# Agricultural spraying quadcopter, 30 L class

**Who needs it, and why**
- Spraying contractors who treat small, wet or steep fields that a tractor cannot enter.
- Two people bring it on a pickup and work from the field's edge all day.

**Goals**
- Carries 30 L (30 kg) of liquid.
- Stays up for at least 7 minutes after take-off with a full tank, on one battery.
- Sprays at least 8 L/min, with a droplet size that can be changed in flight.
- Holds its height over the crop and senses obstacles ahead and behind.

**Handling**
- At most 40 kg ready to fly with an empty tank, so that two people can lift it.
- At most 3 m wide over the rotors when working.
- Packs by hand into a footprint of 1.1 by 1.1 m.
- Battery and tank come out without tools. The tank can also be filled in place.

**Safety**
- Nothing that moves for packing may come loose in flight, and an unfinished lock must be visible.
- No electrical fault in the spray gear may cut the supply of the flight electronics.

**Environment**
- Crop chemicals, dust, rain, and a wash with a hose after work.

**Must fit our battery pack**
- 51.8 V, 28 Ah, 11 kg; body 105 x 228 x 286 mm, carried upright.
- A groove 42 mm wide and 4 mm deep runs up the middle of each narrow side. It ends 251 mm up, under a ledge that stands out 13 mm.
- The plug faces down from an overhang, 72 mm from the pack's middle, with a catch edge beside it.

**Business**
- 2,000 aircraft a year.
- A mid-priced working machine: cost matters, but field repairs and lost days cost the customer more.
- Processes and suppliers are open.

**Design reasoning**

## What 66 kg asks of four rotors

I allow 36 kg for the aircraft with its battery, so it takes off at 66 kg. Each rotor hovers at 66 × 9.81 / 4 = 162 N. For a 1,090 mm propeller I estimate 7.5 N m at 2,340 rpm, which is 1.84 kW at the shaft. With 87% drive efficiency, four of them draw 8.5 kW, or 164 A; spray gear and electronics bring this to about 185 A.

The battery then lasts 28 / 185 h = 9.1 minutes, or 7.7 with 15% kept back. Ideal hover power rises as the diameter falls, so 900 mm propellers would leave 6.5 minutes.

The worst structural case is one rotor at peak, about 331 N. At 634 mm from the hinge face this is 210 N m.

## Choices that shape the aircraft

| Question | Chosen | Rejected, and why |
|---|---|---|
| Propeller | 1,090 mm | 900 mm: misses 7 minutes |
| Frame | Ring round the tank | Plate with the tank slung below: the tank's top lies 207 mm above the frame's underside, so frame and legs would rise by that much |
| Arm fold | Pins leaning 19° | Upright pins: the arms on one side would meet at the same height |
| Arm lock | Sprung roller on a wedge | Screwed sleeve: looks the same when half tightened |
| Spray | Two spinning discs | Pressure nozzles: droplet size is tied to flow |

The rotors stand 1,198 mm apart along the aircraft and 1,477 mm across. The motors lean 3°, which brings the discs on each side closer, to a gap of about 98 mm. The width over the tips is 1,477 + 1,090 = 2,567 mm.

## A ring that the load drops through

Two 30 × 50 mm rails and two 40 × 50 mm cross members, all with 2 mm walls, meet in four cast corners. Tank and battery go in from above. The liquid's centre lies about 70 mm ahead of the middle, the battery's 194 mm behind it: 30 × 70 = 2,100 kg mm against 11 × 194 = 2,134. If the rest balances about the middle, emptying the tank moves the balance aft by 2,134 / 36 = 59 mm, which the rotors must trim.

At peak thrust a rotor, 572 mm outside the rail's axis, puts 331 × 0.572 = 189 N m into a cross member. At its weakest section, the 16 mm lead hole, that gives about 50 MPa, or 125 at the hole's edge with a notch factor of 2.5, against a yield of about 170 for 6063-T6. Fatigue there has to be worked out.

The tank stands on four seats. Arched lugs straddle them, and four wedges centre its bevelled corners. Its weight alone would let it fall out in a sharp drop or a rollover, so a tab on each side drops into a channel on the rail, and a ball-lock pin passes through both. Until a pin is home, its red shank shows. To remove the tank, one pulls two pins, one plug and two hoses.

Full and with its pumps, the tank weighs about 34 kg. I size its tie for three times that: 34 × 9.81 × 3 = 1,000 N. This pulls about 47 mm ahead of the pins, so the tank also levers on its rear seats, 86 mm behind them, and the pins carry 1,000 × (86 + 47) / 86 = 1,547 N, or 773 N each. The 3.5 mm of tab under the 7 mm hole then bends at 773 × 7 / 8 / 4.08 = 166 MPa, against a yield of about 193 for 5052-H32.

## Arms that pass each other

The hinge pins stand about 480 mm apart along each side, yet an arm reaches 622 mm from its pin. The leaning pins therefore send the front arms back and down, and the rear arms forward and up, each at about 16°. Plastic jaws on the rails keep them there.

The lean has a price. Thrust presses a front arm against its stop, but tries to fold a rear arm with 331 × 0.622 × sin 19° = 67 N m. At the lock's roller, 85 mm from the pin, that is 0.8 kN. Bending adds to it; I estimate 2.8 kN in all, to be tested.

The roller runs up a 4° wedge, which holds itself once friction at the pins reaches 0.12. A spring drives it in, so wear is taken up. A plunger then drops and bars the lever, and its knob stands proud until the lever is home.

The arm is a 45 × 41 mm carbon tube. Where it leaves its collar, the stress is 331 × 570 / 2,781 = 68 MPa.

## Drives, discs and pumps

| Axis | Needs | Has |
|---|---|---|
| Rotor | 7.5 N m in hover | 8.8 N m rated, 15.2 peak, direct drive on two 6001 bearings |
| Disc | 0.22 N m at 5 L/min and 14,000 rpm | 0.24 N m rated |
| Pump | 5 L/min at low pressure | 60 W motor, 0.06 N m rated |
| Arm fold | Moved by hand | 10 mm pin in two bronze bushes |

The disc's figure is mass flow × speed × radius²: 0.083 × 1,466 × 0.0425². Air drag on a smooth disc adds only about 0.002 N m; what the vanes add has to be measured. The 4 L/min asked for takes 0.18. Disc speed sets the droplet size. The discs hang under the rear motors, about 208 mm below the arm's axis, in the downwash.

## Keeping spray faults away from flight

Two 21 mm² leads a pole bring the battery to a heavy copper board in the tail. Each speed controller has its own pair of leads. Each atomizer and the pump driver have their own fuses. The flight electronics have two fused feeds, one through each rail, and either is enough.

Leads cross each hinge in a conduit that is fixed in the corner and slides in the tube. A loose coil in the tube gives the estimated 100 mm that folding draws out.

Foam seals close both electronics bays, and a membrane vent in each keeps the barometer at outside pressure. Radars on the cross tubes between the skids look down, ahead and aft.

## Making 2,000 a year

| Pieces | Material | Process, and what it asks |
|---|---|---|
| Rails, cross members | 6063-T6 | Sawn box section; holes drilled in a jig |
| Tank channels | 6063-T6 | Sawn channel section, drilled |
| Corners, arm roots, leg sockets | A356 | Gravity die casting; 2° draft, stock on machined faces; corners and roots to T6 |
| Lock levers | A380 | Pressure die casting; 1.5° draft |
| Hinge pins, bushes | 420 stainless, phosphor bronze | Turning; pins hardened and ground |
| Motor mounts, seats, guides | PA6-GF30 | Injection moulding; even walls, steel sleeves under motor and clamp bolts |
| Covers | ASA | Injection moulding; 2.5 mm walls |
| Tank | HDPE | Rotational moulding; 3 mm wall, round edges |
| Skids | 6061-T6 | Tube bending at 75 mm radius in T4, then ageing to T6 |
| Trays, radar plates, tank tabs | 5052-H32 | Laser cutting, bending where needed |
| Atomizer cups, antenna bands | 6061-T6 | Turning; milling |

Motors, controllers, blades, carbon tubes, atomizers, pumps, radars, camera, ball-lock pins and electronic modules are bought.

## Assembly and field repair

1. Screw the ring together on a flat jig; add guides, seats and tank channels, then skids and radars.
2. Pin the roots and fit the locks. Build each arm aside, then clamp it in and draw its leads through.
3. Fit trays, electronics, seals and covers.
4. Dress the tank, lower it in, push in its two pins, connect the hoses and bleed the pumps.
5. Fit the propellers, then lower the battery, which pushes its latch aside.

The corners are screwed and not bonded, so a bent one can be changed.

## Check against the brief

| Target | Verdict |
|---|---|
| 30 L | Met: marked to 30 L with air above. Brim-full, a rotor needs an estimated 8.4 N m, too near its rated 8.8: measure the motor's heat, or bar filling above the mark |
| 7 minutes | To be tested: 7.7 calculated with reserve |
| 8 L/min, adjustable droplets | Not shown: the pumps are rated 2 × 5 L/min, but their pressure has to be checked against 0.25 bar of valves plus hose losses; droplet range to be tested |
| Height and obstacle sensing | Fitted; to be tested |
| 40 kg | Open: 36 kg is an allowance; the pieces' masses have to be summed |
| 3 m working width | Met: 2.57 m |
| 1.1 × 1.1 m packed | Met: about 0.9 m each way, blades laid back |
| Tank and battery without tools | Met: pins, plug, push-in hoses, thumb latch; the tank also fills in place by its top neck |
| Locks secure and visible | Visible: met, an open catch's knob stands about 3 mm proud; pins and tongue to be calculated for 2.8 kN, then strength to be tested |
| Spray faults kept from flight supply | Open: separate fuses, but they must be shown to clear a short before the pack's protection board trips |
| Chemicals and washing | To be tested, as are dust and rain |
| Battery pack | Met: guides enter its grooves and carry its ledges; latch to be sized for 11 × 9.81 × 3 = 324 N |
| Cost | Not costed; pieces and tooling must be priced |

These weak spots stay open:
- Four rotors give no reserve if one fails. The flight controller is therefore to be set to keep the aircraft inside a fence clear of crew and bystanders; how far clear has to be worked out from height and speed before release, and it may leave strips at the field's edge unsprayed, which the buyer must be asked about.
- A crash that loads the tank with more than three times its weight may still tear it loose and hit someone, so the fence must allow for that too. How its inserts hold in the polyethylene is to be tested. Only the eye finds a pin left out, and each tank change takes two more grips. A switch at each pin, to bar take-off, isn't in the model yet.
- Folded blades have no clip; one must be added.
- The arm leads have no plug at the hinge, so changing an arm means drawing cables, until plugs are designed in.
- The pumps cannot clear trapped air and must be bled after running dry; their driver should stop them at the float switch's signal.

design.py (build123d, millimetres) builds the pieces and their assembly, and ends with product, the parts list, where each made piece names the folder of its shop programs. Its other words: bodies: what moves as one, the first standing still; joins: how the copies of a body hold; joints: a tree, each at 0 in the pose drawn; stops: copies that meet at the end of a range; springs: their two ends; cables: drawn only; order: each copy with the way it comes from, and how far; show: about six seconds of the product at work; carries: the load of its use; yearly: how many are made in a year; spec: the ratings, loads, sizes and flows of such a product; drives: what moves each axis; tools: tool points with their payload; balances: it walks, flies, swims or balances. Part 1 of 5:

FILE: design.py
"""Spraying quadcopter of the 30 L class: perimeter frame, four folding arms, a tank that rests on four seats and lifts out, a plug-in battery, two disc atomizers. The nose is at +x."""
import functools
import math
from collections import namedtuple

from build123d import *


BOTH = (-1, 1)
CORNERS = [(1, -1), (1, 1), (-1, -1), (-1, 1)]  # signs of x and y
CORNER_NAMES = ["front right", "front left", "rear right", "rear left"]
CLEAR = {3: 3.4, 4: 4.5, 5: 5.5, 6: 6.6, 8: 8.1}
PITCH = {3: 0.5, 4: 0.7, 5: 0.8, 6: 1, 8: 1.25}
WASHERS = {4: (9, 4.3, 0.8), 8: (16, 8.4, 1.6)}  # ISO 7089: outside, bore, thickness
WIDE_WASHER = (12, 4.3, 1)  # ISO 7093
DRAFT = 1
CAST_DRAFT, CAST_STOCK, CAST_R = 2, 1.1, 1.5  # gravity die castings: draft, least stock on machined faces, inside corners
LEVER_DRAFT, LEVER_STOCK = 1.5, 0.3  # the lock's lever is a pressure die casting

# Frame
FRAME_Z, FRAME_H, FRAME_WALL = 618, 50, 2
FRAME_TOP, FRAME_UNDER = FRAME_Z + FRAME_H / 2, FRAME_Z - FRAME_H / 2
RAIL_Y, RAIL_W, RAIL_HALF = 167, 30, 223
CROSS_X, CROSS_W, CROSS_HALF = 268, 40, 130
RAIL_OUT, RAIL_IN, FRAME_END = RAIL_Y + RAIL_W / 2, RAIL_Y - RAIL_W / 2, CROSS_X + CROSS_W / 2
# The corners' milled spigots slide into precision box sections and are screwed there, so that a damaged corner can be changed
SPIGOT_PLAY, RAIL_SPIGOT, CROSS_SPIGOT, SPIGOT_R = 0.15, 48, 50, 1.5
DUCT_DEPTH, DUCT_DRAFT, RAIL_DUCT, CROSS_DUCT = 42, 3, 17, 19
RAIL_SCREW_X, RAIL_SCREW_Z, RAIL_TOP_SCREW_X = (189, 215), -10, 202
CROSS_SCREW_Y, UNDER_SCREW_X, UNDER_SCREW_Y = (99, 121), 13.5, (88, 121)
GROMMET_Y, GROMMET_HOLE, CROSS_LEAD = 64, 25, (-6, 30)
HOSE_HOLE_X, LEAD_HOLE_X, LEAD_HOLE = -161, 203, 16
BUFFER_X = 21
RAIL_NUT_HOLE, RAIL_NUT_L = 5, 7.5
LEG_BOLTS = [(-25, -25), (19, 8)]  # from the corner's origin

# Arms, hinges and locks; x runs along the arm from the hinge face, y toward the pin
ARM_START, ARM_ANGLE, DIHEDRAL, ARM_LENGTH = (263, 201), 58, 0.8, 634
TUBE_D, TUBE_BORE, TUBE_START, TUBE_PAST = 45, 41, 5, 38
HINGE_LEAN, FOLD = 19, 123  # front arms fold back and down, rear arms forward and up
FOLDS = [FOLD if sx > 0 else FOLD - 0.5 for sx, _ in CORNERS]  # the dihedral brings a rear arm to its holder a little sooner
PIN_AT, PIN_D, KNUCKLE_R, KNUCKLE_H, KNUCKLE_PROUD = (12, 37), 10, 12, 32, 8  # the pin's lug carries the arm's bending moment; corner and root are in the T6 temper
LUG_H, FORK_H, BUSH_D, BUSH_FLANGE, BUSH_L = 24, 46, 12, 1, 11.5
FORK_GAP = KNUCKLE_H + 2 * BUSH_FLANGE + 0.6  # the collar takes up most of this play as it closes on the tube
ROOT_D, ROOT_L, ROOT_BASE, ROOT_PAD, SLIT = 53, 64, 22, 28.5, 1.5
KEY_X, KEY_HOLE, KEY_SEAT = 16, 4.05, 8.5  # two screws enter the tube's wall; they clock it and keep it in
ROOT_SIDE, ROOT_FLAT = PIN_AT[1] + KNUCKLE_R, -26  # the flat swings past the corner's tongue
EAR_WAY_W, EAR_WAY_DEPTH, EAR_WAY_SPAN = 10, 5, (34, 47)  # a notch each side of the lug takes the folded fork's ear
ROOT_BOLTS, FORK_L, LATTICE_SIZE, LATTICE_PITCH = [(36, 31), (58, 31)], 30, (7.5, 13), 21
ROOT_BOLT_HOLE = 5.1  # the bolts' plain shanks fit closely and keep the slit's sides in line; they are tightened with 2.5 N m
CABLE_BORE, CABLE_BORE_DEPTH, ROOT_MOUTH, CONDUIT_D = 25, 12, 2, 21
ROLLER_AT, ROLLER_D, LEVER_AT, LOCK_PIN = (9, -48), 10, (41, -40), 6
LOCK_PIN_BORE, LOCK_PIN_THREAD = LOCK_PIN + 0.02, 9.5  # shoulder screws ISO 7379
# The groove's flank is a wedge that locks itself from a friction of 0.12 at the pins: the spring drives the roller in until the stop faces touch.
# It draws in 0.3 of gap, and has 0.25 more in reserve for the pins' play and for wear
LOCK_WEDGE, LOCK_RESERVE, GROOVE_W = 4, 6, 11.5  # degrees of wedge, degrees of lever
TONGUE_L, TONGUE_IN, TONGUE_NECK, TONGUE_OUT = 27, -27.5, -43, -51.8
LEVER_H, LEVER_REACH, LEVER_TIP_R, LEVER_SWING = 35, 66, 2.5, 19
LEVER_NOSE_Y, LEVER_BACK_Y = -37, -51  # the nose's inner edge, and the back behind the spring
LEVER_FORK, LEVER_GAP, HANDLE_X, HANDLE_W, HANDLE_WINDOW, LEVER_UNDER, LAND_Y = 49.5, LUG_H + 0.4, 72, 20, (83, 100, 9), -42.5, -34.5
SPRING_X, SPRING_D, SPRING_WIRE, SPRING_FLOOR, SPRING_FITTED, SPRING_FREE = 56.5, 10, 1.4, -25, 21, 27.5  # 48 N: 11 N at the lever's tip, 21 N when pressed
PLUNGER_PIN, PLUNGER_STROKE, PLUNGER_GAP = 4, 4, 0.7  # the safety catch: its pin drops beside the root's land and bars the lever
PLUNGER_AT = (55, LAND_Y - PLUNGER_GAP - PLUNGER_PIN / 2)
HOLDER_X, HOLDER_T, HOLDER_PLATE, HOLDER_SCREWS = {1: 129, -1: 127}, 16, (37, 46, 4), (27, 36)
HOLDER_MOUTH, HOLDER_GAP, HOLDER_JAW = 10, 40, 8.5  # the jaws open toward the way from which the arm swings in
HOLDER_WALL, HOLDER_RIB_Z, HOLDER_HEEL = 4, 25, (38, -30)
ANTENNA_AT, ANTENNA_D, ANTENNA_L, BAND_W, BAND_SCREW_Z, COAX_HOLE_X = 347, 10, 192, 12, -31, 22

# Drives; the origin is on the tube's axis under the motor
MOTOR_LEAN = 3
SLEEVE_R, SLEEVE_TAPER, BAND_R, SLEEVE_FROM, SLEEVE_TO, MOUNT_GAP, MOUNT_WALL, MOUNT_DRAFT = 25.8, 0.3, 26.8, -168, 50, 0.5, 3.5, 0.6
MOUNT_BANDS = [(-168, -150), (-108, -90), (38, 50)]
MOUNT_BOLT_Z, MOUNT_BOSS, BOLT_WELL, NUT_SEAT = 29.3, 4.65, 9.6, (7.2, 3)  # heads and nuts lie sunk in wells
MOUNT_BOLTS = [(x, MOUNT_BOLT_Z) for x in (-159, -99, -16, 16)] + [(0, -28.3)]
NECK_HALF, NECK_END, KEEL_SPAN, KEEL_HALF, KEEL_LEAD_Z = 22, 37, (-42, 33.5), 10.5, -29.5
# Cells that open toward the tube, between ribs that bear on it: from, to, height, depth
MOUNT_CELLS = [(-165, -154.5, 22.3, 21.3), (-152, -106, 33.7, 19), (-103.5, -94.5, 22, 21), (-92, -63, 33.7, 19), (-60.5, -31, 36.5, 19), (-28.5, -23, 35, 19), (-20.5, -11.5, 22.3, 19),
               (-9, 9, 35, 19), (11.5, 20.5, 22.3, 19), (23, 33.5, 35, 18), (-39, -21.5, -32.3, 7.8), (-19, -6.5, -29.5, 7.8), (6.5, 19, -29.5, 7.8), (21.3, 30.7, -32.3, 7.8)]
LIMITER_D, LIMITER_BORE, LIMITER_L, CLAMP_LIMITER_L = 6.5, 4.3, 5, 8.8  # steel sleeves take the preload off the nylon, which is conditioned first; the clamp closes 0.5 on the tube before it meets them
PEG_X, PEG_D = -75, 8  # a peg in each half keys the mount to the tube and sets the motor's lean
DECK_Z, DECK_T, DECK_R, KEEL_Z = 40, 5.3, 43, -35
DECK_RECESS, DECK_WEB, DECK_RIB_W = (60, 2.5), 4.2, 12  # a recess under the motor; the deck has its full thickness at the screws only
MOTOR_SCREWS = [(16 * a, 33 * b) for a in BOTH for b in BOTH]
ESC_X, ESC_SIZE, ESC_Z, ESC_SCREW_X, ESC_SCREW_Z, CRADLE_TOP = -114, (104, 44, 18), 37, (-154, -106), 42, 48
WIRE_SLOT_X, PHASE_SLOT_X, DRIP_SLOT_X, LENS_SCREW_X = -135, -53, 26, 45
MOTOR_R, MOTOR_H, SHAFT_D, BEARING_D, BEARING_W, BEARING_Z = 53, 49, 12, 28, 8, (3, 31)  # bearings 6001
STATOR_TEETH, MAGNETS, STACK_H, STACK_Z = 36, 42, 27, 25.5
HUB_SCREWS = [(11 * a, 11 * b) for a in BOTH for b in BOTH]
HUB_T, HUB_W, HUB_TOP_T, BLADE_PIVOT, BLADE_ROOT_T, BLADE_ROOT_R, WASHER_T = 9, 32, 4, 36, 7.8, 15, 1
PIVOT_D, PIVOT_L, DRAG_RING, DRAG_GROOVE = 12, 10, (20, 2.5), (25.8, 19.2, 1.8)  # groove: outside, inside, depth
HUB_H = HUB_T + PIVOT_L
PIVOTS = [(b * BLADE_PIVOT, 0) for b in BOTH]
PROP_R, BLADE_FOLD = 545, 90
BLADE_ROWS = [(74, 32, 8, 4, 0), (94, 54, 9, 17, -1), (130, 76, 9, 21, -2), (190, 76, 8, 18, -2), (280, 66, 6.5, 13, 0),
              (380, 56, 5, 10, 4), (480, 44, 3.5, 8, 6), (PROP_R, 32, 2, 7, 8)]  # radius, chord, thickness, pitch angle, rise
PROP_HEADINGS = [101, -30, 38, 18]
BOARD_T, LAMP_BOARD_D, LAMP_LEAD = 1.6, 44.7, (-12, 8)

# Atomizers
CUP_D, CUP_H, STEM_D, STEM_BORE, STEM_L, STEM_IN, STEM_HOLE = 42, 34, 22, 18, 104, 21, 9
CUP_BOLTS, CUP_INSERT = [(15 * a, 5 * b) for a in BOTH for b in BOTH], (4, 3, 6)  # heat-set inserts in the keel: outside, thread, length
HEAD_Z = KEEL_Z - CUP_H + STEM_IN - STEM_L
HEAD_D, DISC_D, DISC_Z, INLET_Z = 38, 85, -56, -32
HEAD_ROTOR = (16, -2, -28)  # radius, top, bottom
FEED_BORE = 5  # into the elbow, and down to the disc

# Landing gear
LEG_TOP, LEG_SPLAY, LEG_RAKE, LEG_D, LEG_WALL, SKID_BEND_R, LEG_SEAT = (263, 154), 9.5, 9, 25, 2, 75, 8
SKID_SLEEVE_D, SKID_SLEEVE_BORE, SKID_SLEEVE_L, SKID_SLEEVE_X = 36, 24, 86, (-195, 152)
SKID_DROP = (FRAME_UNDER - SKID_SLEEVE_D / 2) / math.cos(math.radians(LEG_SPLAY))
SOCKET_L, SOCKET_PLATE, SOCKET_PAD, SOCKET_RIB, SOCKET_D, SOCKET_EAR, SOCKET_SCREW, SOCKET_SLIT = 52, 6, 10, 7, 36, (48, 19), (17.5, -43, 7.5), 26  # screw: along, down, across
BRACE_Z, BRACE_D, BRACE_WALL, BRACE_HALF, BRACE_BOLT = 394, 18, 1.5, 168, 32
TEE_L, TEE_D, TEE_EAR, TEE_REACH, TEE_PINCH = 48, 30, 4.5, 41, (20, -15)
SADDLE_SIZE, SADDLE_UNDER, SADDLE_SCREW_X, SADDLE_SLIT = (38, 30, 26), 14, 14, 4
TIE_Z, TIE_W, TIE_T = (-28, 36), 3.6, 1.2
SHEET_T, BEND_R, BEND_K = 2, 2, 0.38
RADAR_LEAN, RADAR_POST, REAR_RADAR_SIZE, REAR_RADAR_POST, RADOME_T = 9, 7, (42, 62, 20), 3, 3
CLINCH_HOLE, CLINCH_SIZE = 5.4, (7.9, 2, 0.9)  # body, its height, shank
GROUND_RADAR_SCREWS = [(x, 30 * b) for x in (-23, 15) for b in BOTH]
REAR_RADAR_SCREWS = [(0, 26 * b) for b in BOTH]
FRONT_RADAR_SCREWS = [(x, 26 * b) for x in (14, 56) for b in BOTH]
RADAR_BEND_X = 28

# Tank: each block is a side outline (x, z), a half width and facets through three points, the same left and right
TANK_WALL, TANK_R, TANK_CREASE_R, TANK_TOP, TANK_BACK, SHOULDER_Y, SHOULDER_Z, SHOULDER_ANGLE = 3, 10, 2, 800, -62, 164, 662, 37
SHOULDER_X, TANK_LIFT = {1: 135, -1: -73}, 460
TANK_BLOCKS = [
    ([(TANK_BACK, 700), (TANK_BACK, 407), (-18, 297), (187, 339), (233, 500), (233, 700)], 130,
     [[(-18, 95, 297), (187, 95, 339), (-18, 130, 321)], [(233, 90, 0), (233, 90, 1), (180, 130, 0)], [(TANK_BACK, 112, 0), (TANK_BACK, 112, 1), (-50, 130, 0)]]),
    ([(-40, 612), (-40, 452), (-1, 352), (110, 360), (172, 380), (172, 612)], 138, []),
    ([(-22, 568), (-22, 458), (12, 384), (107, 384), (107, 568)], 141, []),
    ([(-126, 705), (-126, 600), (-52, 545), (-10, 580), (-10, 705)], 133, [[(-126, 105, 0), (-126, 105, 1), (-89, 133, 0)]]),
    ([(-130, SHOULDER_Z), (239, SHOULDER_Z), (236, 738), (118, TANK_TOP), (-98, TANK_TOP), (-130, 760)], SHOULDER_Y,
     [[(SHOULDER_X[1], SHOULDER_Y, 0), (SHOULDER_X[1], SHOULDER_Y, 1), (239, 92, 0)], [(SHOULDER_X[-1], SHOULDER_Y, 0), (SHOULDER_X[-1], SHOULDER_Y, 1), (-130, 121, 0)],
      [(0, SHOULDER_Y, 772), (1, SHOULDER_Y, 772), (0, 136, TANK_TOP)]])]
NECK_X, NECK_D, NECK_PITCH, NECK_ROOT, NECK_H, MOUTH_D = 15, 100, 8, 94, 27, 84  # buttress thread S100 x 8
THREAD_Z, THREAD_RIDGE = 7, (4.4, 2)  # its start; its width at root and crest
CAP_WALL, CAP_H, CAP_PLAY, CAP_GASKET_T, CAP_GASKET_FITTED = 2.5, 28, 0.5, 3, 2.1  # closed-cell foam: 90 N squeeze it, with 2 N m
GASKET_T, GASKET_FITTED = 2, 1.6
SCOOP_X, SCOOP_Y, SCOOP_Z, SEAM_X = 218, 48, (478, 630), 23
LEVEL_X, LEVEL_MARKS = 45, [(141, 405), (141, 476), (141, 543), (SHOULDER_Y, 709)]  # half width and height at 5, 10, 15 and 30 L; above lies air
FITTING_PITCH, FITTING_RELIEF, FITTING_FLANGE, FITTING_RIM, FITTING_SPIGOT, SPIGOT_WALL = 2, 3, 3, 5, 4, 4
GASKET_D = NECK_D + 2
PUMP_AT, TANK_SLOPE = (-53, 0, 283), math.degrees(math.atan2(44, 110))
SLOPE_X = 35 * math.cos(math.radians(TANK_SLOPE)) + 14 * math.sin(math.radians(TANK_SLOPE))  # from the pumps' axis to the tank's sloping wall
OUTLET_D, OUTLET_H, OUTLET_Z, OUTLET_BORE = 40, 18, 32, 24
OUTLET_END, UNION_END = SLOPE_X - OUTLET_H, SLOPE_X - FITTING_FLANGE - 1
PUMP_FROM, PUMP_TO, PUMP_FOOT_Y, PUMP_PORT_Y = 32, 143, 72, 122
PUMP_BRACKET_Z, PUMP_SCREWS = (36, 68), [(10 * b, -14) for b in BOTH]
INSERT_D, INSERT_L = 8, 11  # barbed, knurled inserts are pressed hot into blind moulded pockets
NUT_HOLE, NUT_FLANGE, FLOAT_Z, FLOAT_D, FLOAT_HOLE, SEAL_FLANGE = 6, 1.8, 78, 16, 22, 2
PUMP_SEAL, PUMP_SEAL_Y = (17, 2), 26
BLEED_Y, BLEED_SEAT, BLEED_THREAD, BLEED_L, BLEED_HEAD = 103, 25, 5, 7, (10, 5)  # on top of each pump
METER_AT, METER_EARS, METER_PORT_Y, PLUG_AT, PLUG_EARS = (0, 442), 30, 11, (-68, 518), 28
# An arched lug straddles each seat: x counts outward from the shoulder's corner, z from the rail
ARCH_LEG, ARCH_WING, ARCH_FOOT, ARCH_LINTEL, ARCH_PROUD, ARCH_R = (-67, -44), {1: (17, 35), -1: (12, 30)}, 12, (31, 59), 5.5, 5
ARCH_DIMPLE_X, ARCH_DIMPLE_Z = (-54, -19), 49
SEAT_X, SEAT_SIZE, SEAT_PAD_L, SEAT_SCREW_X, SEAT_SCREW_Y = {1: 130, -1: -63}, (57, 36, 9), 38, 23.5, 177
SEAT_Y, SEAT_H = RAIL_OUT - 1 - SEAT_SIZE[1] / 2, SHOULDER_Z - FRAME_TOP
WEDGE_X, WEDGE_SIZE, WEDGE_DEPTH = {1: 197, -1: -110}, (26, FRAME_H + 5), 33
# A tab on each side of the tank drops into a channel on the rail, and a pin ties the two; heights count from the rail
TAB_X, TAB_SCREW, TAB_EYE, TANK_PIN_Z, TANK_PIN_D, TANK_PIN_L = 23, (12, 47), 7, 11, 5, 26
CHANNEL_SIZE, CHANNEL_SCREW_X = (34, 16, 16), 11
SHELL_WALL, SHELL_R = 2.5, 1.25  # of mouldings: wall, inside corners

# Battery
BATTERY_X, BATTERY_SIZE, BATTERY_Z, BATTERY_HEAD_Z, BATTERY_GROOVE = -194, (105, 228, 286), 414, 665, (42, 4)
GUIDE_FROM, GUIDE_SCREW_Z, GUIDE_PLAY, BATTERY_LEDGE = 591, 12, 0.7, 13
GUIDE_LEAD, GUIDE_TAPER = (5, 12), (8, 24)  # the funnels, across the frame and along it: width and height
GUIDE_DEPTH = RAIL_IN - BATTERY_SIZE[1] / 2 + BATTERY_GROOVE[1] - GUIDE_PLAY
INLET_SIZE, INLET_SCREW_Y, INLET_EAR_T, INLET_BUSH_D, PLUG_HALF = (72, 30), 44, 4.8, 10.5, 58  # the socket floats 1 each way on rubber bushes
# The battery's latch: a square hook right above its pivot, so that a pull does not open it; y counts from the pivot, z from the cross member
LATCH_Y, LATCH_PIVOT_Z, LATCH_HOOK_Z, LATCH_BITE, LATCH_SWING, LATCH_TAIL = 66, 14, 34, 5, 18, 40
LATCH_BASE, LATCH_WALL, LATCH_SPAN, LATCH_SCREW_Y = (20, 20), 3, (-10, 28), (0, 9)
LATCH_W, LATCH_SPRING_Y, LATCH_SPRING = LATCH_BASE[0] - 2 * LATCH_WALL - 0.5, 19, (8, 1, 17, 22)  # spring: outside, wire, fitted, free
REAR_NUT_Y = [-INLET_SCREW_Y, INLET_SCREW_Y, *(LATCH_Y + y for y in LATCH_SCREW_Y)]

# Covers and what they hide; x is counted outward from the middle of the frame
COVER_FLOOR, TRAY_Z, POST_L, WELL_D = 587, 598, 55, 9
TRAY_TOP = TRAY_Z + SHEET_T
# Closed-cell foam, squeezed by about 30%, seals both bays against spray and washing
SEAL_W, SEAL_T, SEAL_FITTED, BACK_SEAL_T, BACK_SEAL_FITTED, LEAD_SEAL_T = 4.5, 2, 1.4, 3, (2.3, 1.8), 6
COVER_VENT_X, COVER_VENT_Y = 325, 100  # a membrane vent in each floor, on the left, keeps the bays, and the barometer, at the outside pressure
COVER_FOOT, COVER_HEEL = (FRAME_END + gap for gap in BACK_SEAL_FITTED)
COVERS = {
    (1, "lower"): ([(COVER_FOOT, COVER_FLOOR), (387, COVER_FLOOR), (406, 626), (408, FRAME_TOP), (COVER_HEEL, FRAME_TOP)], 170,
                   [[(FRAME_END, 157, COVER_FLOOR), (356, 133, COVER_FLOOR), (FRAME_END, 160, FRAME_TOP)], [(356, 133, COVER_FLOOR), (387, 62, COVER_FLOOR), (376, 128, 627)],
                    [(376, 128, 627), (406, 62, 626), (378, 128, FRAME_TOP)]]),
    (1, "upper"): ([(251, FRAME_TOP), (408, FRAME_TOP), (407, 688), (366, 712), (316, 728), (254, 728)], 170,
                   [[(FRAME_END, 160, FRAME_TOP), (378, 128, FRAME_TOP), (378, 124, 658)], [(378, 128, FRAME_TOP), (408, 62, FRAME_TOP), (407, 60, 668)],
                    [(FRAME_END, 156, 658), (378, 124, 658), (316, 50, 728)], [(378, 124, 658), (407, 48, 688), (366, 48, 712)],
                    [(FRAME_END, 160, FRAME_TOP), (251, 134, FRAME_TOP), (FRAME_END, 156, 658)]]),
    (-1, "lower"): ([(COVER_FOOT, COVER_FLOOR), (361, COVER_FLOOR), (383, 614), (384, FRAME_TOP), (COVER_HEEL, FRAME_TOP)], 170,
                    [[(FRAME_END, 157, COVER_FLOOR), (337, 154, COVER_FLOOR), (FRAME_END, 160, FRAME_TOP)], [(337, 154, COVER_FLOOR), (361, 112, COVER_FLOOR), (357, 152, 614)],
                     [(357, 152, 614), (383, 98, 614), (358, 153, FRAME_TOP)]]),
    (-1, "upper"): ([(284, FRAME_TOP), (384, FRAME_TOP), (383, 668), (345, 690), (286, 694)], 170,
                    [[(FRAME_END, 160, FRAME_TOP), (337, 157, FRAME_TOP), (FRAME_END, 157, 655)], [(358, 153, FRAME_TOP), (384, 99, FRAME_TOP), (383, 96, 668)],
                     [(FRAME_END, 157, 655), (357, 152, 652), (FRAME_END, 85, 694)]])}
POSTS = {1: [(x, y * b) for x, y in ((308, 122), (375, 56)) for b in BOTH], -1: [(x, y * b) for x, y in ((306, 128), (345, 96)) for b in BOTH]}
TRAY_EDGE = {1: [(345, 128), (386, 58)], -1: [(335, 138), (360, 102)]}
TRAY_FLANGE, TRAY_SCREW_Y = 96, (-36, 0, 36)
SINK_X, SINK_SIZE, SINK_SCREW_Y, SINK_FINS = 319, (42, 150, 18), 50, 6
GATE_PAD_Y, GATE_PAD = 50, (2.4, 12, 2.8)  # on a hood's back wall; it keeps the gate's scar off the seal
LEAD_NOTCH, LEAD_SEAL_OVER = (29.5, 28, 19), 1.6  # half widths below and above, height; what the seal is larger
# The camera sits on the nose's sloping facet: x counts up the slope from its lower edge, z outward
CAMERA_AXIS, CAMERA_D, CAMERA_W, CAMERA_PIVOT, CAMERA_TILT = (7, 0, 13), 25, 26, 6, (-25, 60)
CAMERA_SCREWS, CAMERA_LEAD, NOSE_LAMP_Y, NOSE_LAMP_PAD = [(31, 16 * b) for b in BOTH], (31, 0), (22, 41), 4
GNSS_X, GNSS_Z = 280, 728
CONTROLLER_AT, CONTROLLER_SIZE, FOAM_T = (334, 0), (46, 72, 18), 3
HUB_AT, HUB_SIZE, RADIO_AT, RADIO_SIZE, PMU_AT, PMU_SIZE = (344, -88), (38, 44, 14), (344, 88), (40, 48, 22), (373, 0), (22, 52, 14)
SOCKET_PITCH, SOCKET_DEPTH = 7.5, 3
PDB_X, PDB_SIZE, PDB_T, PDB_LIFT = -326, (56, 176), 3.2, 6
PDB_SCREWS = [(23 * a, y) for a in BOTH for y in (-83, 0, 83)]
PDB_TOP = TRAY_TOP + PDB_LIFT + PDB_T
PDB_INLETS = [(-14, y) for y in (-30, -14, 14, 30)]  # M8 screw terminals: two plus, two minus
PDB_OUTLETS = [[(-7 + 8 * sx, 61 * sy + y) for y in (12, -12)] for sx, sy in CORNERS]  # M5 screw terminals: plus, minus
PRESS_PITCH, PRESS_HOLE, INLET_ROWS, OUTLET_ROWS = 2.54, 1.5, 5, 4  # the terminals stand on squares of press-fit pins
PDB_BRANCH_X, PDB_ATOMIZER_Y, PDB_FEED_Y, PDB_PUMP_Y = 22, 68, 48, -28  # XT30 sockets, each behind a fuse of its own

Bore = namedtuple("Bore", "at along d depth tapped", defaults=[False])
Bend = namedtuple("Bend", "start end angle")  # the line at which the bend begins; the flange lies to its left
X, Y, Z = Vector(1, 0, 0), Vector(0, 1, 0), Vector(0, 0, 1)
ON_FLOOR = (Align.CENTER, Align.CENTER, Align.MIN)
HANGING = (Align.CENTER, Align.CENTER, Align.MAX)


# ---------------------------------------------------------------- places

def sin(degrees):
    return math.sin(math.radians(degrees))


def cos(degrees):
    return math.cos(math.radians(degrees))


def tan(degrees):
    return math.tan(math.radians(degrees))


def point(frame, *at):
    return (frame * Pos(*at)).position


def way(frame, direction):
    return point(frame, *direction) - frame.position


def facing(at, out):
    """The place of a screw whose head bears at a point and looks one way."""
    return Plane(at, x_dir=Y if abs(Vector(out).X) > 0.9 else X, z_dir=out).location


def corner_place(sx, sy):
    return Pos(sx * CROSS_X, sy * RAIL_Y, FRAME_Z)


def arm_frame(sx, sy):
    heading = math.degrees(math.atan2(sy * sin(ARM_ANGLE), sx * cos(ARM_ANGLE)))
    return Pos(sx * ARM_START[0], sy * ARM_START[1], FRAME_Z) * Rot(Z=heading) * Rot(Y=-DIHEDRAL)


def hinge_frame(sx, sy):
    return arm_frame(sx, sy) * Rot(X=-sx * HINGE_LEAN if sx == sy else 180 + sx * HINGE_LEAN)


def upright(sx, sy, at, height=0):
    """A place on a pin of a hinge, with z upward on all four."""
    return hinge_frame(sx, sy) * Pos(*at) * Rot(X=0 if sx == sy else 180) * Pos(Z=height)


def drive_frame(sx, sy):
    return arm_frame(sx, sy) * Pos(ARM_LENGTH, 0, 0) * Rot(X=-sx * sy * MOTOR_LEAN)


def prop_turn(sx, sy):
    """The angle from an arm to its propeller."""
    along = way(arm_frame(sx, sy), X)
    return (PROP_HEADINGS[CORNERS.index((sx, sy))] - round(math.degrees(math.atan2(along.Y, along.X))) + 90) % 180 - 90


def hub_frame(sx, sy):
    return drive_frame(sx, sy) * Pos(Z=DECK_Z + MOTOR_H) * Rot(Z=prop_turn(sx, sy))


def holder_frame(sx, sy):
    """On the rail's outer face: z outward, y toward the jaws."""
    return Plane((sx * HOLDER_X[sx], sy * RAIL_OUT, FRAME_Z), x_dir=X * sx * sy, z_dir=Y * sy).location


def skid_frame(sy):
    return Pos(0, sy * LEG_TOP[1], FRAME_UNDER) * Rot(X=sy * LEG_SPLAY)


def leg_frame(sx, sy):
    return skid_frame(sy) * Pos(sx * LEG_TOP[0], 0, 0) * Rot(Y=-sx * LEG_RAKE)


def tee_frame(sx, sy):
    """Where a brace meets a leg: z up the leg, x toward the other skid."""
    leg = leg_frame(sx, sy)
    up = way(leg, Z)
    return Plane(leg.position + up * ((BRACE_Z - FRAME_UNDER) / up.Z), x_dir=up * (sy * up.Y) - Y * sy, z_dir=up).location


def brace_place(sx):
    return Pos(tee_frame(sx, 1).position.X, 0, BRACE_Z)


def end_frame(sx):
    """The frame of a cover, tray or cross member: x outward."""
    return Rot(Z=0 if sx > 0 else 180)


def inner_face(x, sy, x_dir=1):
    """On a rail's inner face: z into the frame."""
    return Plane((x, sy * RAIL_IN, FRAME_Z), x_dir=X * x_dir, z_dir=Y * -sy).location


def back_wall(y, z):
    """On the tank's rear wall: z rearward, y up."""
    return Plane((TANK_BACK, y, z), x_dir=-Y, z_dir=-X).location


PUMP_FRAME = Pos(*PUMP_AT) * Rot(Y=-TANK_SLOPE)
TANK_PLACE = Pos(Z=FRAME_TOP)
CHIN, NOSE_TIP = (Vector(x, 0, z) for x, z in COVERS[1, "lower"][0][1:3])
NOSE_PLACE = Plane(CHIN, x_dir=NOSE_TIP - CHIN, z_dir=Y.cross(NOSE_TIP - CHIN)).location
METER_PLACE, DRIVER_PLACE = (back_wall(*at) * Pos(Z=NUT_FLANGE) for at in (METER_AT, PLUG_AT))
FLOAT_PLACE, OUTLET_PLACE = (PUMP_FRAME * facing((SLOPE_X, 0, z), -X) for z in (FLOAT_Z, OUTLET_Z))
NECK_PLACE = Pos(NECK_X, 0, TANK_TOP)
TANK_NUTS = ([PUMP_FRAME * facing((SLOPE_X, sy * PUMP_FOOT_Y, z), -X) for sy in BOTH for z in PUMP_BRACKET_Z]
             + [back_wall(*at) * Pos(b * ears, 0) for at, ears in ((METER_AT, METER_EARS), (PLUG_AT, PLUG_EARS)) for b in BOTH]
             + [facing((TAB_X + a * TAB_SCREW[0], sy * SHOULDER_Y, FRAME_TOP + TAB_SCREW[1]), Y * sy) for sy in BOTH for a in BOTH])
BRACE_RISE = math.degrees(math.asin(sin(LEG_SPLAY) * cos(LEG_RAKE)))
TEE_BOLTS = [TEE_PINCH, (BRACE_BOLT * cos(BRACE_RISE), BRACE_BOLT * sin(BRACE_RISE))]


# ---------------------------------------------------------------- features

def rod(at, along, d, length, mode=Mode.ADD):
    add(Solid.make_cylinder(d / 2, length, Plane(at, z_dir=along)), mode=mode)


def drafted_rod(at, along, d, length, mode=Mode.ADD, draft=DRAFT):
    """A boss or well that has the diameter d at its start, and widens from there."""
    add(Solid.make_cone(d / 2, d / 2 + length * sin(draft), length, Plane(at, z_dir=along)), mode=mode)


def drill(bores):
    add([Solid.make_cylinder(b.d / 2, b.depth, Plane(b.at, z_dir=b.along)) for b in bores], mode=Mode.SUBTRACT)


def drilled(blank, bores):
    with BuildPart() as piece:
        add(blank)
        drill(bores)
    return piece.part


def outline(corners, plane=Plane.XY):
    """A sketch through corners (x, y) or (x, y, radius)."""
    points = [c[:2] for c in corners]
    clockwise = sum(a[0] * b[1] - a[1] * b[0] for a, b in zip(points, points[1:] + points[:1])) < 0
    with BuildSketch(plane) as sketch:
        Polygon(*(points[::-1] if clockwise else points), align=None)
        for x, y, radius in (c for c in corners if len(c) == 3):
            fillet(sketch.vertices().sort_by_distance((x, y, 0))[0], radius)
    return sketch.sketch


def rectangle(x0, x1, y0, y1, radius=0, plane=Plane.XY):
    return outline([(x, y, radius) if radius else (x, y) for x, y in ((x0, y0), (x1, y0), (x1, y1), (x0, y1))], plane)


def pocket(sketch, depth, angle=CAST_DRAFT, radius=CAST_R):
    """The room that a core leaves: it narrows from its mouth, and its floor has round edges."""
    mouth = Plane(sketch.face())
    inward = Axis(mouth.origin, mouth.z_dir)
    with BuildPart() as room:
        extrude(sketch, depth)
        draft(room.faces().sort_by(inward)[1:-1], mouth, angle)
        fillet(room.faces().sort_by(inward)[-1].edges(), radius)
    return room.part


def turned(profile, mode=Mode.ADD):
    """Revolves a profile of (radius, z) about z."""
    revolve(outline(profile, Plane.XZ), Axis.Z, mode=mode)


def faceted(side_view, half_width, facets, inset=0, open_at=()):
    """A block with flat facets, each set in by inset; those that face one of the ways in open_at are set out instead."""
    middle = Vector(sum(x for x, _ in side_view), 0, sum(z for _, z in side_view)) / len(side_view)
    triples = [[(a[0], 0, a[1]), (b[0], 0, b[1]), (a[0], 1, a[1])] for a, b in zip(side_view, side_view[1:] + side_view[:1])]
    triples += [[(x, y * b, z) for x, y, z in facet] for facet in [[(0, half_width, 0), (1, half_width, 0), (0, half_width, 1)], *facets] for b in BOTH]
    with BuildPart() as block:
        with Locations(middle):
            Box(900, 900, 900)
        for a, b, c in ([Vector(p) for p in triple] for triple in triples):
            normal = (b - a).cross(c - a).normalized()
            normal *= math.copysign(1, normal.dot(a - middle))
            is_open = any(normal.dot(direction) > 0.9995 for direction in open_at)
            split(bisect_by=Plane(a + normal * (5 if is_open else -inset), z_dir=normal), keep=Keep.BOTTOM)
    return block.part.solid()


def creases(shape):
    """The edges at which faces meet at an angle."""
    normals = {}
    for face in shape.faces():
        for edge in face.edges():
            normals.setdefault(edge, []).append(face.normal_at(edge @ 0.5))
    return [edge for edge, pair in normals.items() if pair[0].get_angle(pair[-1]) > 3]


def allowance(bend):
    return math.radians(abs(bend.angle)) * (BEND_R + BEND_K * SHEET_T)


def bend_axis(bend):
    return Axis(Vector(bend.start) + Z * (SHEET_T + BEND_R if bend.angle > 0 else -BEND_R), (Vector(bend.end) - Vector(bend.start)) * bend.angle)


def flange_move(bend):
    """Takes a flange from the flat to its bent place."""
    axis, out = bend_axis(bend), Z.cross(Vector(bend.end) - Vector(bend.start)).normalized()
    return Pos(axis.position) * Location((0, 0, 0), tuple(axis.direction), abs(bend.angle)) * Pos(-axis.position - out * allowance(bend))


def folded(flat, bends=()):
    """A sheet piece from its flat pattern."""
    with BuildPart() as sheet:
        extrude(flat, SHEET_T, dir=Z)
        for bend in bends:
            start = Plane(Vector(bend.start), z_dir=Z.cross(Vector(bend.end) - Vector(bend.start)))
            flange = split(sheet.part, start.offset(allowance(bend)), mode=Mode.PRIVATE)
            split(bisect_by=start, keep=Keep.BOTTOM)
            revolve(sheet.faces().filter_by(lambda f: abs(start.to_local_coords(f.center()).Z) < 1e-4), bend_axis(bend), abs(bend.angle))
            add(flange_move(bend) * flange)
    return sheet.part


def tube(d, bore, length):
    with BuildPart() as piece:
        with BuildSketch():
            Circle(d / 2)
            Circle(bore / 2, mode=Mode.SUBTRACT)
        extrude(amount=length)
    return piece.part


# ---------------------------------------------------------------- frame

def rail_holes(sy):
    out, top, wall = sy * RAIL_W / 2, FRAME_H / 2, FRAME_WALL + 1
    holes = [Bore((sx * x, out, RAIL_SCREW_Z), Y * -sy, CLEAR[4], wall) for sx in BOTH for x in RAIL_SCREW_X]
    holes += [Bore((sx * RAIL_TOP_SCREW_X, 0, top), -Z, CLEAR[4], wall) for sx in BOTH]
    holes += [Bore((sx * HOLDER_X[sx] + a * HOLDER_SCREWS[0] / 2, out, b * HOLDER_SCREWS[1] / 2), Y * -sy, RAIL_NUT_HOLE, wall) for sx in BOTH for a in BOTH for b in BOTH]
    holes += [Bore((SEAT_X[sx] + a * SEAT_SCREW_X, sy * (SEAT_SCREW_Y - RAIL_Y), top), -Z, RAIL_NUT_HOLE, wall) for sx in BOTH for a in BOTH]
    holes += [Bore((TAB_X + a * CHANNEL_SCREW_X, 0, top), -Z, RAIL_NUT_HOLE, wall) for a in BOTH]
    holes += [Bore((WEDGE_X[-1], -out, 0), Y * sy, RAIL_NUT_HOLE, wall), Bore((WEDGE_X[1], -out, 0), Y * sy, CLEAR[3], wall)]
    holes += [Bore((BATTERY_X, -out, b * GUIDE_SCREW_Z), Y * sy, CLEAR[4], wall) for b in BOTH]
    holes += [Bore((HOSE_HOLE_X, 0, -top), Z, LEAD_HOLE, wall), Bore((BUFFER_X, 0, -top), Z, NUT_HOLE, wall)]
    return holes + [Bore((LEAD_HOLE_X, 0, -top), Z, LEAD_HOLE, wall)] * (sy < 0)


def rail_nut_holes(sy):
    return [hole for hole in rail_holes(sy) if hole.d == RAIL_NUT_HOLE]


def box_section(plane, width, half_length, holes):
    with BuildPart() as member:
        with BuildSketch(plane):
            Rectangle(width, FRAME_H)
            Rectangle(width - 2 * FRAME_WALL, FRAME_H - 2 * FRAME_WALL, mode=Mode.SUBTRACT)
        extrude(amount=half_length, both=True)
        drill(holes)
    return member.part


def make_side_rail(sy):
    return box_section(Plane.YZ, RAIL_W, RAIL_HALF, rail_holes(sy))


def cross_holes(sx):
    out, top, wall = CROSS_W / 2, FRAME_H / 2, FRAME_WALL + 1
    holes = [Bore((0, b * y, top), -Z, CLEAR[4], wall) for b in BOTH for y in CROSS_SCREW_Y]
    holes += [Bore((out, b * sum(CROSS_SCREW_Y) / 2, RAIL_SCREW_Z), -X, CLEAR[4], wall) for b in BOTH]
    holes += [Bore((a * UNDER_SCREW_X, b * y, -top), Z, CLEAR[4], wall) for b in BOTH for a in BOTH for y in UNDER_SCREW_Y]
    holes += [Bore((out, b * GROMMET_Y, 0), -X, GROMMET_HOLE, wall) for b in BOTH]
    holes += [Bore((out, y, 0), -X, NUT_HOLE, wall) for y in TRAY_SCREW_Y]
    holes += [Bore((*CROSS_LEAD, -top), Z, LEAD_HOLE, wall)]
    return holes + [Bore((-2, -y, top), -Z, NUT_HOLE, wall) for y in REAR_NUT_Y if sx < 0]


def cross_screw_holes(sx):
    return [hole for hole in cross_holes(sx) if hole.d == CLEAR[4]]


def make_cross_member(sx):
    return box_section(Plane.XZ, CROSS_W, CROSS_HALF, cross_holes(sx))


def corner_holes(sx, sy):
    """The tapped holes of a corner's two spigots."""
    side, end, top = (size / 2 - FRAME_WALL - SPIGOT_PLAY for size in (RAIL_W, CROSS_W, FRAME_H))
    holes = [Bore((sx * (x - CROSS_X), sy * side, RAIL_SCREW_Z), Y * -sy, 4, 8, True) for x in RAIL_SCREW_X]
    holes += [Bore((sx * (RAIL_TOP_SCREW_X - CROSS_X), 0, top), -Z, 4, 8, True)]
    holes += [Bore((0, sy * (y - RAIL_Y), top), -Z, 4, 8, True) for y in CROSS_SCREW_Y]
    holes += [Bore((sx * end, sy * (sum(CROSS_SCREW_Y) / 2 - RAIL_Y), RAIL_SCREW_Z), X * -sx, 4, 9, True)]
    holes += [Bore((a * UNDER_SCREW_X, sy * (y - RAIL_Y), -top), Z, 4, 12, True) for a in BOTH for y in UNDER_SCREW_Y]
    guide = [(WEDGE_X[1], 0, 3)] if sx > 0 else [(BATTERY_X, b * GUIDE_SCREW_Z, 4) for b in BOTH]
    return holes + [Bore((x - sx * CROSS_X, -sy * side, z), Y * sy, d, 8, True) for x, z, d in guide]


def handed(corners, sx, sy=1):
    return [(sx * c[0], sy * c[1], *c[2:]) for c in corners]


def corner_hinge(sx, sy):
    return Plane(corner_place(sx, sy).inverse() * hinge_frame(sx, sy))


def corner_spigots(sx, sy):
    """For the rail and for the cross member: the shoulder's plane, the box's width and the spigot's length."""
    return [(Plane((sx * (RAIL_HALF - CROSS_X), 0, 0), x_dir=Y, z_dir=X * -sx), RAIL_W, RAIL_SPIGOT),
            (Plane((0, sy * (CROSS_HALF - RAIL_Y), 0), x_dir=X, z_dir=Y * -sy), CROSS_W, CROSS_SPIGOT)]


def spigot_section(width):
    across, up = (size / 2 - FRAME_WALL - SPIGOT_PLAY for size in (width, FRAME_H))
    return rectangle(-across, across, -up, up, SPIGOT_R)


def corner_block(sx, sy):
    """A corner's side walls, drafted from its middle; they run on past the hinge."""
    skin = CAST_STOCK + FRAME_H / 2 * tan(CAST_DRAFT)
    rail_end, cross_end, side, end = RAIL_HALF - CROSS_X - skin, CROSS_HALF - RAIL_Y - skin, RAIL_W / 2, CROSS_W / 2
    plan = [(rail_end, side), (rail_end, -side), (-34, -side, 5), (-31, -32, 6), (-end, -32, 3), (-end, cross_end), (end, cross_end), (end, -3, 4), (160, 72), (160, 160), (-42.5, 160), (-42.5, side, 3)]
    with BuildPart() as block:
        extrude(outline(handed(plan, sx, sy)), FRAME_H / 2, both=True, taper=CAST_DRAFT)
        with BuildPart():  # the lug's end stands out under a front corner, and over a rear one
            hinge = corner_hinge(sx, sy)
            extrude(outline(handed(plan, sx, sy)), FRAME_H / 2 + KNUCKLE_PROUD, dir=Z * -sx, taper=CAST_DRAFT)
            split(bisect_by=Plane(hinge.origin + hinge.x_dir * CAST_R - Z * (sx * FRAME_H / 2), z_dir=hinge.x_dir + Z * sx))
    return block.part


def corner_rooms(sx, sy):
    """The cable duct, which narrows at the screw bosses, and a pocket behind the lug. The leg socket closes them from below."""
    rail_tip, cross_tip = RAIL_HALF - CROSS_X - RAIL_SPIGOT - 10, CROSS_HALF - RAIL_Y - CROSS_SPIGOT - 10
    along, across, (first, second) = RAIL_DUCT / 2, CROSS_DUCT / 2, (y - RAIL_Y for y in UNDER_SCREW_Y)
    wall = [(across, cross_tip), (across, first + 3, 4), (across + 3, first + 8, 4), (across + 3, second - 8, 4), (across, second - 3, 4), (across, second + 3, 4), (across + 5.5, second + 12, 4)]
    duct = [(rail_tip, along), (rail_tip, -along), (-44, -along, 4), (-38, -10.5, 4), (-15, -12, 9), *handed(wall, -1)[::-1], *wall, (15, -1, 4), (11, 5, 6), (10, 16.5, 4), (-20.5, 35.5, 4), (-37.5, along, 4)]
    floor = Plane.XY.offset(-FRAME_H / 2)
    return [pocket(outline(handed(plan, sx, sy), floor), DUCT_DEPTH, DUCT_DRAFT) for plan in (duct, [(-37, 15.5, 3), (-23, 38, 3), (-37, 46, 3)])]


FOLDED_ALONG, FOLDED_OUT = Vector(cos(FOLD), sin(FOLD)), Vector(sin(FOLD), -cos(FOLD))
FOLDED_FLAT, LUG_FOOT = KNUCKLE_R + 0.6, PIN_AT[1] - KNUCKLE_R


def hinge_front():
    """What the die's slide forms on a corner: the stop face, the flat that clears the folded root, lug, tongue and cable way."""
    flat, face, lean = Vector(PIN_AT) - FOLDED_OUT * FOLDED_FLAT, CAST_STOCK, tan(CAST_DRAFT + DIHEDRAL)
    crease, far = flat - FOLDED_ALONG * ((flat.X - face) / FOLDED_ALONG.X), flat + FOLDED_ALONG * 200
    nose = PIN_AT[0] + KNUCKLE_R
    lug = [(-15, LUG_FOOT - 2 * CAST_STOCK), (PIN_AT[0] - 3, LUG_FOOT - CAST_STOCK, 6), (nose, LUG_FOOT + 3, KNUCKLE_R - 0.5), (nose, ROOT_SIDE - 0.3, KNUCKLE_R), (-15, ROOT_SIDE + 0.9)]
    tongue = [(-5, TONGUE_IN + 2 * CAST_STOCK), (TONGUE_L, TONGUE_IN + CAST_STOCK, 1.5), (TONGUE_L, TONGUE_NECK, 2), (TONGUE_L - 8, TONGUE_OUT, 2), (-5, TONGUE_OUT - 0.8)]
    with BuildPart() as front:
        extrude(outline([(face, -200), (face, crease.Y), (far.X, far.Y), (-200, far.Y), (-200, -200)]), 100, both=True)
        for side_view, length, height in ((lug, nose, KNUCKLE_H), (tongue, TONGUE_L, LUG_H)):
            half = [(-15, height / 2 + CAST_STOCK + (length + 15) * lean), (length + 1, height / 2 + CAST_STOCK - lean)]
            with BuildPart():
                extrude(outline(side_view), LUG_H, both=True)
                extrude(outline(half + handed(half, 1, -1)[::-1], Plane.XZ), 60, both=True, mode=Mode.INTERSECT)
        drafted_rod((-CABLE_BORE_DEPTH, 0, 0), X, CABLE_BORE - 3 * CAST_STOCK, CABLE_BORE_DEPTH + 2, Mode.SUBTRACT, CAST_DRAFT + DIHEDRAL)
    return front.part


def corner_casting(sx, sy):
    top = FRAME_H / 2 - FRAME_WALL - SPIGOT_PLAY + CAST_STOCK
    skin = CAST_STOCK + top * tan(CAST_DRAFT)
    with BuildPart() as casting:
        add(corner_block(sx, sy))
        add(corner_hinge(sx, sy) * hinge_front(), mode=Mode.INTERSECT)
        for shoulder, width, length in corner_spigots(sx, sy):
            half = width / 2 - FRAME_WALL - SPIGOT_PLAY + skin
            extrude(rectangle(-5, length + skin, -half, half, plane=Plane(shoulder.origin, x_dir=shoulder.z_dir, z_dir=Z)), top, both=True, taper=CAST_DRAFT)
        add(corner_rooms(sx, sy), mode=Mode.SUBTRACT)
    return casting.part


def hinge_lands():
    """Seen along the arm: the lug and the tongue, round which the stop face is milled."""
    return [rectangle(y0, y1, -h / 2, h / 2, plane=Plane.YZ) for y0, y1, h in ((LUG_FOOT, ROOT_SIDE + 2, KNUCKLE_H), (TONGUE_OUT - 1, TONGUE_IN, LUG_H))]


def lock_groove():
    wedge = (Vector(ROLLER_AT) - Vector(LEVER_AT)).rotate(Axis.Z, LOCK_WEDGE)
    with BuildSketch() as groove:
        with BuildLine(mode=Mode.PRIVATE):
            path = CenterArc(Vector(ROLLER_AT) - wedge, wedge.length + (GROOVE_W - ROLLER_D) / 2, math.degrees(math.atan2(wedge.Y, wedge.X)) - LOCK_RESERVE, LOCK_RESERVE + LEVER_SWING)
        SlotArc(path, GROOVE_W)
    return groove.sketch


def leg_bolt_holes(sx, sy):
    return [Bore((x, y, -FRAME_H / 2), Z, CLEAR[6], FRAME_H + 1) for x, y in handed(LEG_BOLTS, sx, sy)]

def make_corner(sx, sy):
    """The fixed half of a hinge: stop face, lug for the pin, and a tongue with the wedge groove that the lock's roller is driven into."""
    with BuildPart() as hinge_cuts:
        extrude(rectangle(-80, 80, -60, 60, plane=Plane.YZ) - hinge_lands(), TONGUE_L + 1)
        with BuildSketch(Plane.YZ), Locations(*((sum(EAR_WAY_SPAN) / 2, b * (KNUCKLE_H + EAR_WAY_W) / 2) for b in BOTH)):
            SlotCenterToCenter(EAR_WAY_SPAN[1] - EAR_WAY_SPAN[0], EAR_WAY_W)
        extrude(amount=-EAR_WAY_DEPTH)
        extrude(lock_groove(), LUG_H, both=True)
        rod((*PIN_AT, -LUG_H), Z, BUSH_D, 2 * LUG_H)
        rod((1, 0, 0), -X, CABLE_BORE, CABLE_BORE_DEPTH + 1)
    with BuildPart() as corner:
        add(corner_casting(sx, sy))
        add(corner_hinge(sx, sy) * hinge_cuts.part, mode=Mode.SUBTRACT)
        for shoulder, width, length in corner_spigots(sx, sy):
            extrude(shoulder * (rectangle(-width, width, -FRAME_H, FRAME_H) - spigot_section(width)), length, mode=Mode.SUBTRACT)
            split(bisect_by=shoulder.offset(length), keep=Keep.BOTTOM)
        drill(corner_holes(sx, sy) + leg_bolt_holes(sx, sy))
    return corner.part


def folded_tube():
    """Where the axis of a folded arm crosses its holder, and its direction there."""
    frame = holder_frame(1, 1).inverse() * hinge_frame(1, 1) * Pos(*PIN_AT) * Rot(Z=FOLD) * Pos(*PIN_AT).inverse()
    along = way(frame, X)
    return frame.position - along * (frame.position.X / along.X), along


def holder_holes():
    return [Bore((a * HOLDER_SCREWS[0] / 2, b * HOLDER_SCREWS[1] / 2, 0), Z, CLEAR[3], HOLDER_PLATE[2]) for a in BOTH for b in BOTH]


def holder_blank():
    """Jaws of Shore 74 D that spring open for a folded arm and keep it with about 110 N; their seat flares both ways, since the arm lies aslant."""
    centre, along = folded_tube()
    y, z, seat_r = centre.Y, centre.Z, TUBE_D / 2
    width, height, thick = HOLDER_PLATE
    stem = outline([(-height / 2 + 2, 1), (height / 2 - 2, 1), (y + 12, z - 20), (y - 24, z - 4)])
    reach, back = y + HOLDER_HEEL[0], z + HOLDER_HEEL[1]
    heel = outline([(y - 2, back), (reach, back, 3), (y + seat_r + HOLDER_JAW - 1, z + 4), (y + 22, z + 4)])
    with BuildSketch(Plane.YZ) as pockets:
        add(stem)
        offset(amount=-HOLDER_WALL)
        with Locations((0, HOLDER_RIB_Z)):
            Rectangle(200, HOLDER_WALL - 1, mode=Mode.SUBTRACT)
        with BuildSketch():
            add(heel)
            offset(amount=-HOLDER_WALL)
        with Locations((y, z)):
            Circle(seat_r + 6, mode=Mode.SUBTRACT)
        fillet(pockets.vertices(), 1.5)
    with BuildPart() as holder:
        with BuildSketch(Plane.YZ):
            with Locations((y, z)):
                Circle(seat_r + HOLDER_JAW)
            add([stem, heel])
        extrude(amount=HOLDER_T / 2, both=True, taper=DRAFT)
        extrude(rectangle(-height / 2, height / 2, 0, thick, plane=Plane.YZ), width / 2, both=True)
        for b in BOTH:
            side = Plane.YZ if b > 0 else Plane.YZ.reverse()
            flare = math.degrees(math.acos(abs(along.X))) + 1
            with BuildSketch(Plane((0, y, z), x_dir=Y, z_dir=X * b)):
                SlotOverall(TUBE_D / abs(along.X), TUBE_D)
            extrude(amount=HOLDER_T, taper=-flare, mode=Mode.SUBTRACT)
            jaw = [(HOLDER_GAP / 2, 0), (HOLDER_GAP / 2, 11.5), (seat_r + 1.5, 16), (40, 16), (40, 40)]
            mouth_plane = Plane((0, y, z), x_dir=Vector(0, cos(HOLDER_MOUTH), -sin(HOLDER_MOUTH)) * b, z_dir=side.z_dir)
            extrude(outline(jaw + handed(jaw, -1)[::-1], mouth_plane), HOLDER_T, taper=-DRAFT, mode=Mode.SUBTRACT)
        hollows = extrude(Pos(HOLDER_WALL / 2, 0, 0) * pockets.sketch, HOLDER_T / 2, taper=-DRAFT, mode=Mode.SUBTRACT)
        mirror(hollows, Plane.YZ, mode=Mode.SUBTRACT)
    return holder.part


def make_arm_holder():
    return drilled(holder_blank(), holder_holes())


def hollow_block(width, height, depth, wall=0):
    """A drafted block on z = 0, or with a wall the room inside it."""
    with BuildPart() as block:
        extrude(rectangle(wall - width / 2, width / 2 - wall, wall - height / 2, height / 2 - wall, 5 - wall), depth - wall, taper=DRAFT)
    return block.part


def hollow_out(room, wells, depth, size):
    """Takes a room with round corners out of a block, and leaves wells from z = depth down to a floor on z = 0, for screws of that size."""
    with BuildPart(mode=Mode.PRIVATE) as core:
        add(room)
        for x, y in wells:
            drafted_rod((x, y, 0), Z, 2 * size + 5, depth, Mode.SUBTRACT)
        fillet([edge for edge in creases(core.part) if edge.center().Z > SHELL_R], SHELL_R)
    add(core.part, mode=Mode.SUBTRACT)
    for x, y in wells:
        drafted_rod((x, y, SHELL_WALL), Z, 2 * size + 1, depth, Mode.SUBTRACT)
        rod((x, y, 0), Z, CLEAR[size], SHELL_WALL, Mode.SUBTRACT)


SEAT_HOLES = [Bore((a * SEAT_SCREW_X, SEAT_SCREW_Y - SEAT_Y, SEAT_SIZE[2]), -Z, CLEAR[3], SEAT_SIZE[2]) for a in BOTH]


def seat_rooms():
    """Three cells under the pad, and one under each ear."""
    length, width, ear = SEAT_SIZE
    pad, side, pitch = SEAT_PAD_L / 2 - SHELL_WALL, width / 2 - SHELL_WALL, (width - SHELL_WALL) / 3
    cells = [(rectangle(-pad, pad, n * pitch - side, (n + 1) * pitch - side - SHELL_WALL, 2), SEAT_H) for n in range(3)]
    cells += [(rectangle(a * SEAT_PAD_L / 2, a * (length / 2 - SHELL_WALL), -side, SEAT_SCREW_Y - SEAT_Y - 4, 2), ear) for a in BOTH]
    return [pocket(plan, height - SHELL_WALL, DRAFT, SHELL_R) for plan, height in cells]


def make_tank_seat():
    """A raised pad for the tank between two low ears, each screwed to the rail."""
    length, width, ear = SEAT_SIZE
    half = [(length / 2, 0), (length / 2 - 0.3, ear, 1), (SEAT_PAD_L / 2, ear, SHELL_R), (SEAT_PAD_L / 2 - 0.5, SEAT_H, 2)]
    with BuildPart() as seat:
        extrude(outline(half + handed(half, -1)[::-1], Plane.XZ), width, both=True)
        extrude(rectangle(-length, length, -width / 2, width / 2), SEAT_H, taper=DRAFT, mode=Mode.INTERSECT)
        fillet([edge for edge in creases(seat.part) if edge.center().Z > 1], 0.8)
        add(seat_rooms(), mode=Mode.SUBTRACT)
        for hole in SEAT_HOLES:
            drafted_rod(hole.at[:2], Z, hole.d - 0.1, hole.depth, Mode.SUBTRACT, MOUNT_DRAFT)
    return seat.part


def wedge_face(inset=0):
    return Plane((0, 0, WEDGE_DEPTH), z_dir=(-sin(SHOULDER_ANGLE), 0, cos(SHOULDER_ANGLE))).offset(-inset)


def wedge_block(wall=0):
    with BuildPart() as block:
        add(hollow_block(*WEDGE_SIZE, 2 * WEDGE_DEPTH, wall))
        split(bisect_by=wedge_face(wall), keep=Keep.BOTTOM)
    return block.part


def make_tank_guide():
    """A wedge that centres the tank by its bevelled corner."""
    with BuildPart() as guide:
        add(wedge_block())
        hollow_out(wedge_block(SHELL_WALL - 0.5), [(0, 0)], WEDGE_DEPTH + 10, 3)
    return guide.part


GUIDE_W, GUIDE_TOP = BATTERY_GROOVE[0] + 0.7, BATTERY_HEAD_Z - FRAME_Z + (RAIL_IN - BATTERY_SIZE[1] / 2 - BATTERY_LEDGE) * sin(DRAFT)


def guide_block(wall=0):
    (lead, lead_h), (taper, taper_h) = GUIDE_LEAD, GUIDE_TAPER
    half = [(GUIDE_W / 2, GUIDE_FROM - FRAME_Z, 5), (GUIDE_W / 2, GUIDE_TOP - taper_h, 5), (GUIDE_W / 2 - taper, GUIDE_TOP, 5)]
    with BuildPart() as block:
        with BuildSketch():
            add(outline(half + handed(half, -1)[::-1]))
            if wall:
                offset(amount=-wall)
        extrude(amount=GUIDE_DEPTH - wall, taper=DRAFT)
        split(bisect_by=Plane((0, GUIDE_TOP - lead_h, GUIDE_DEPTH), z_dir=(0, lead, lead_h)).offset(-wall), keep=Keep.BOTTOM)
    return block.part


def make_battery_guide():
    """Its tapered top finds the battery's side groove, and carries the ledge of its head."""
    with BuildPart() as guide:
        add(guide_block())
        hollow_out(guide_block(SHELL_WALL), [(0, b * GUIDE_SCREW_Z) for b in BOTH], GUIDE_DEPTH, 4)
    return guide.part


# ---------------------------------------------------------------- hinges and locks

def root_holes():
    holes = [Bore((*at, FORK_H / 2), -Z, ROOT_BOLT_HOLE, FORK_H) for at in ROOT_BOLTS]
    return holes + [Bore((*PIN_AT, FORK_H / 2), -Z, PIN_D, FORK_H), Bore((*LEVER_AT, LUG_H / 2), -Z, LOCK_PIN_BORE, LUG_H)]


KEY_HOLES = [Bore((KEY_X, 0, b * ROOT_PAD), Z * -b, 4, 8, True) for b in BOTH]


def fork_slot(length, gap, y):
    return outline([(-1, -gap / 2), (length, -gap / 2, 2.6), (length, gap / 2, 2.6), (-1, gap / 2)], Plane.XZ.offset(-y))


def root_core():
    """The tube's seat and its mouth, as cast."""
    r, floor, mouth = TUBE_D / 2 - CAST_STOCK, TUBE_START + CAST_STOCK, TUBE_BORE / 2 - CAST_STOCK
    with BuildPart() as core:
        revolve(outline([(-4, 0), (-4, mouth - 0.8), (floor, mouth - 0.4), (floor, r - (ROOT_L - floor) * tan(CAST_DRAFT)), (ROOT_L, r), (ROOT_L, 0)]), Axis.X)
    return core.part
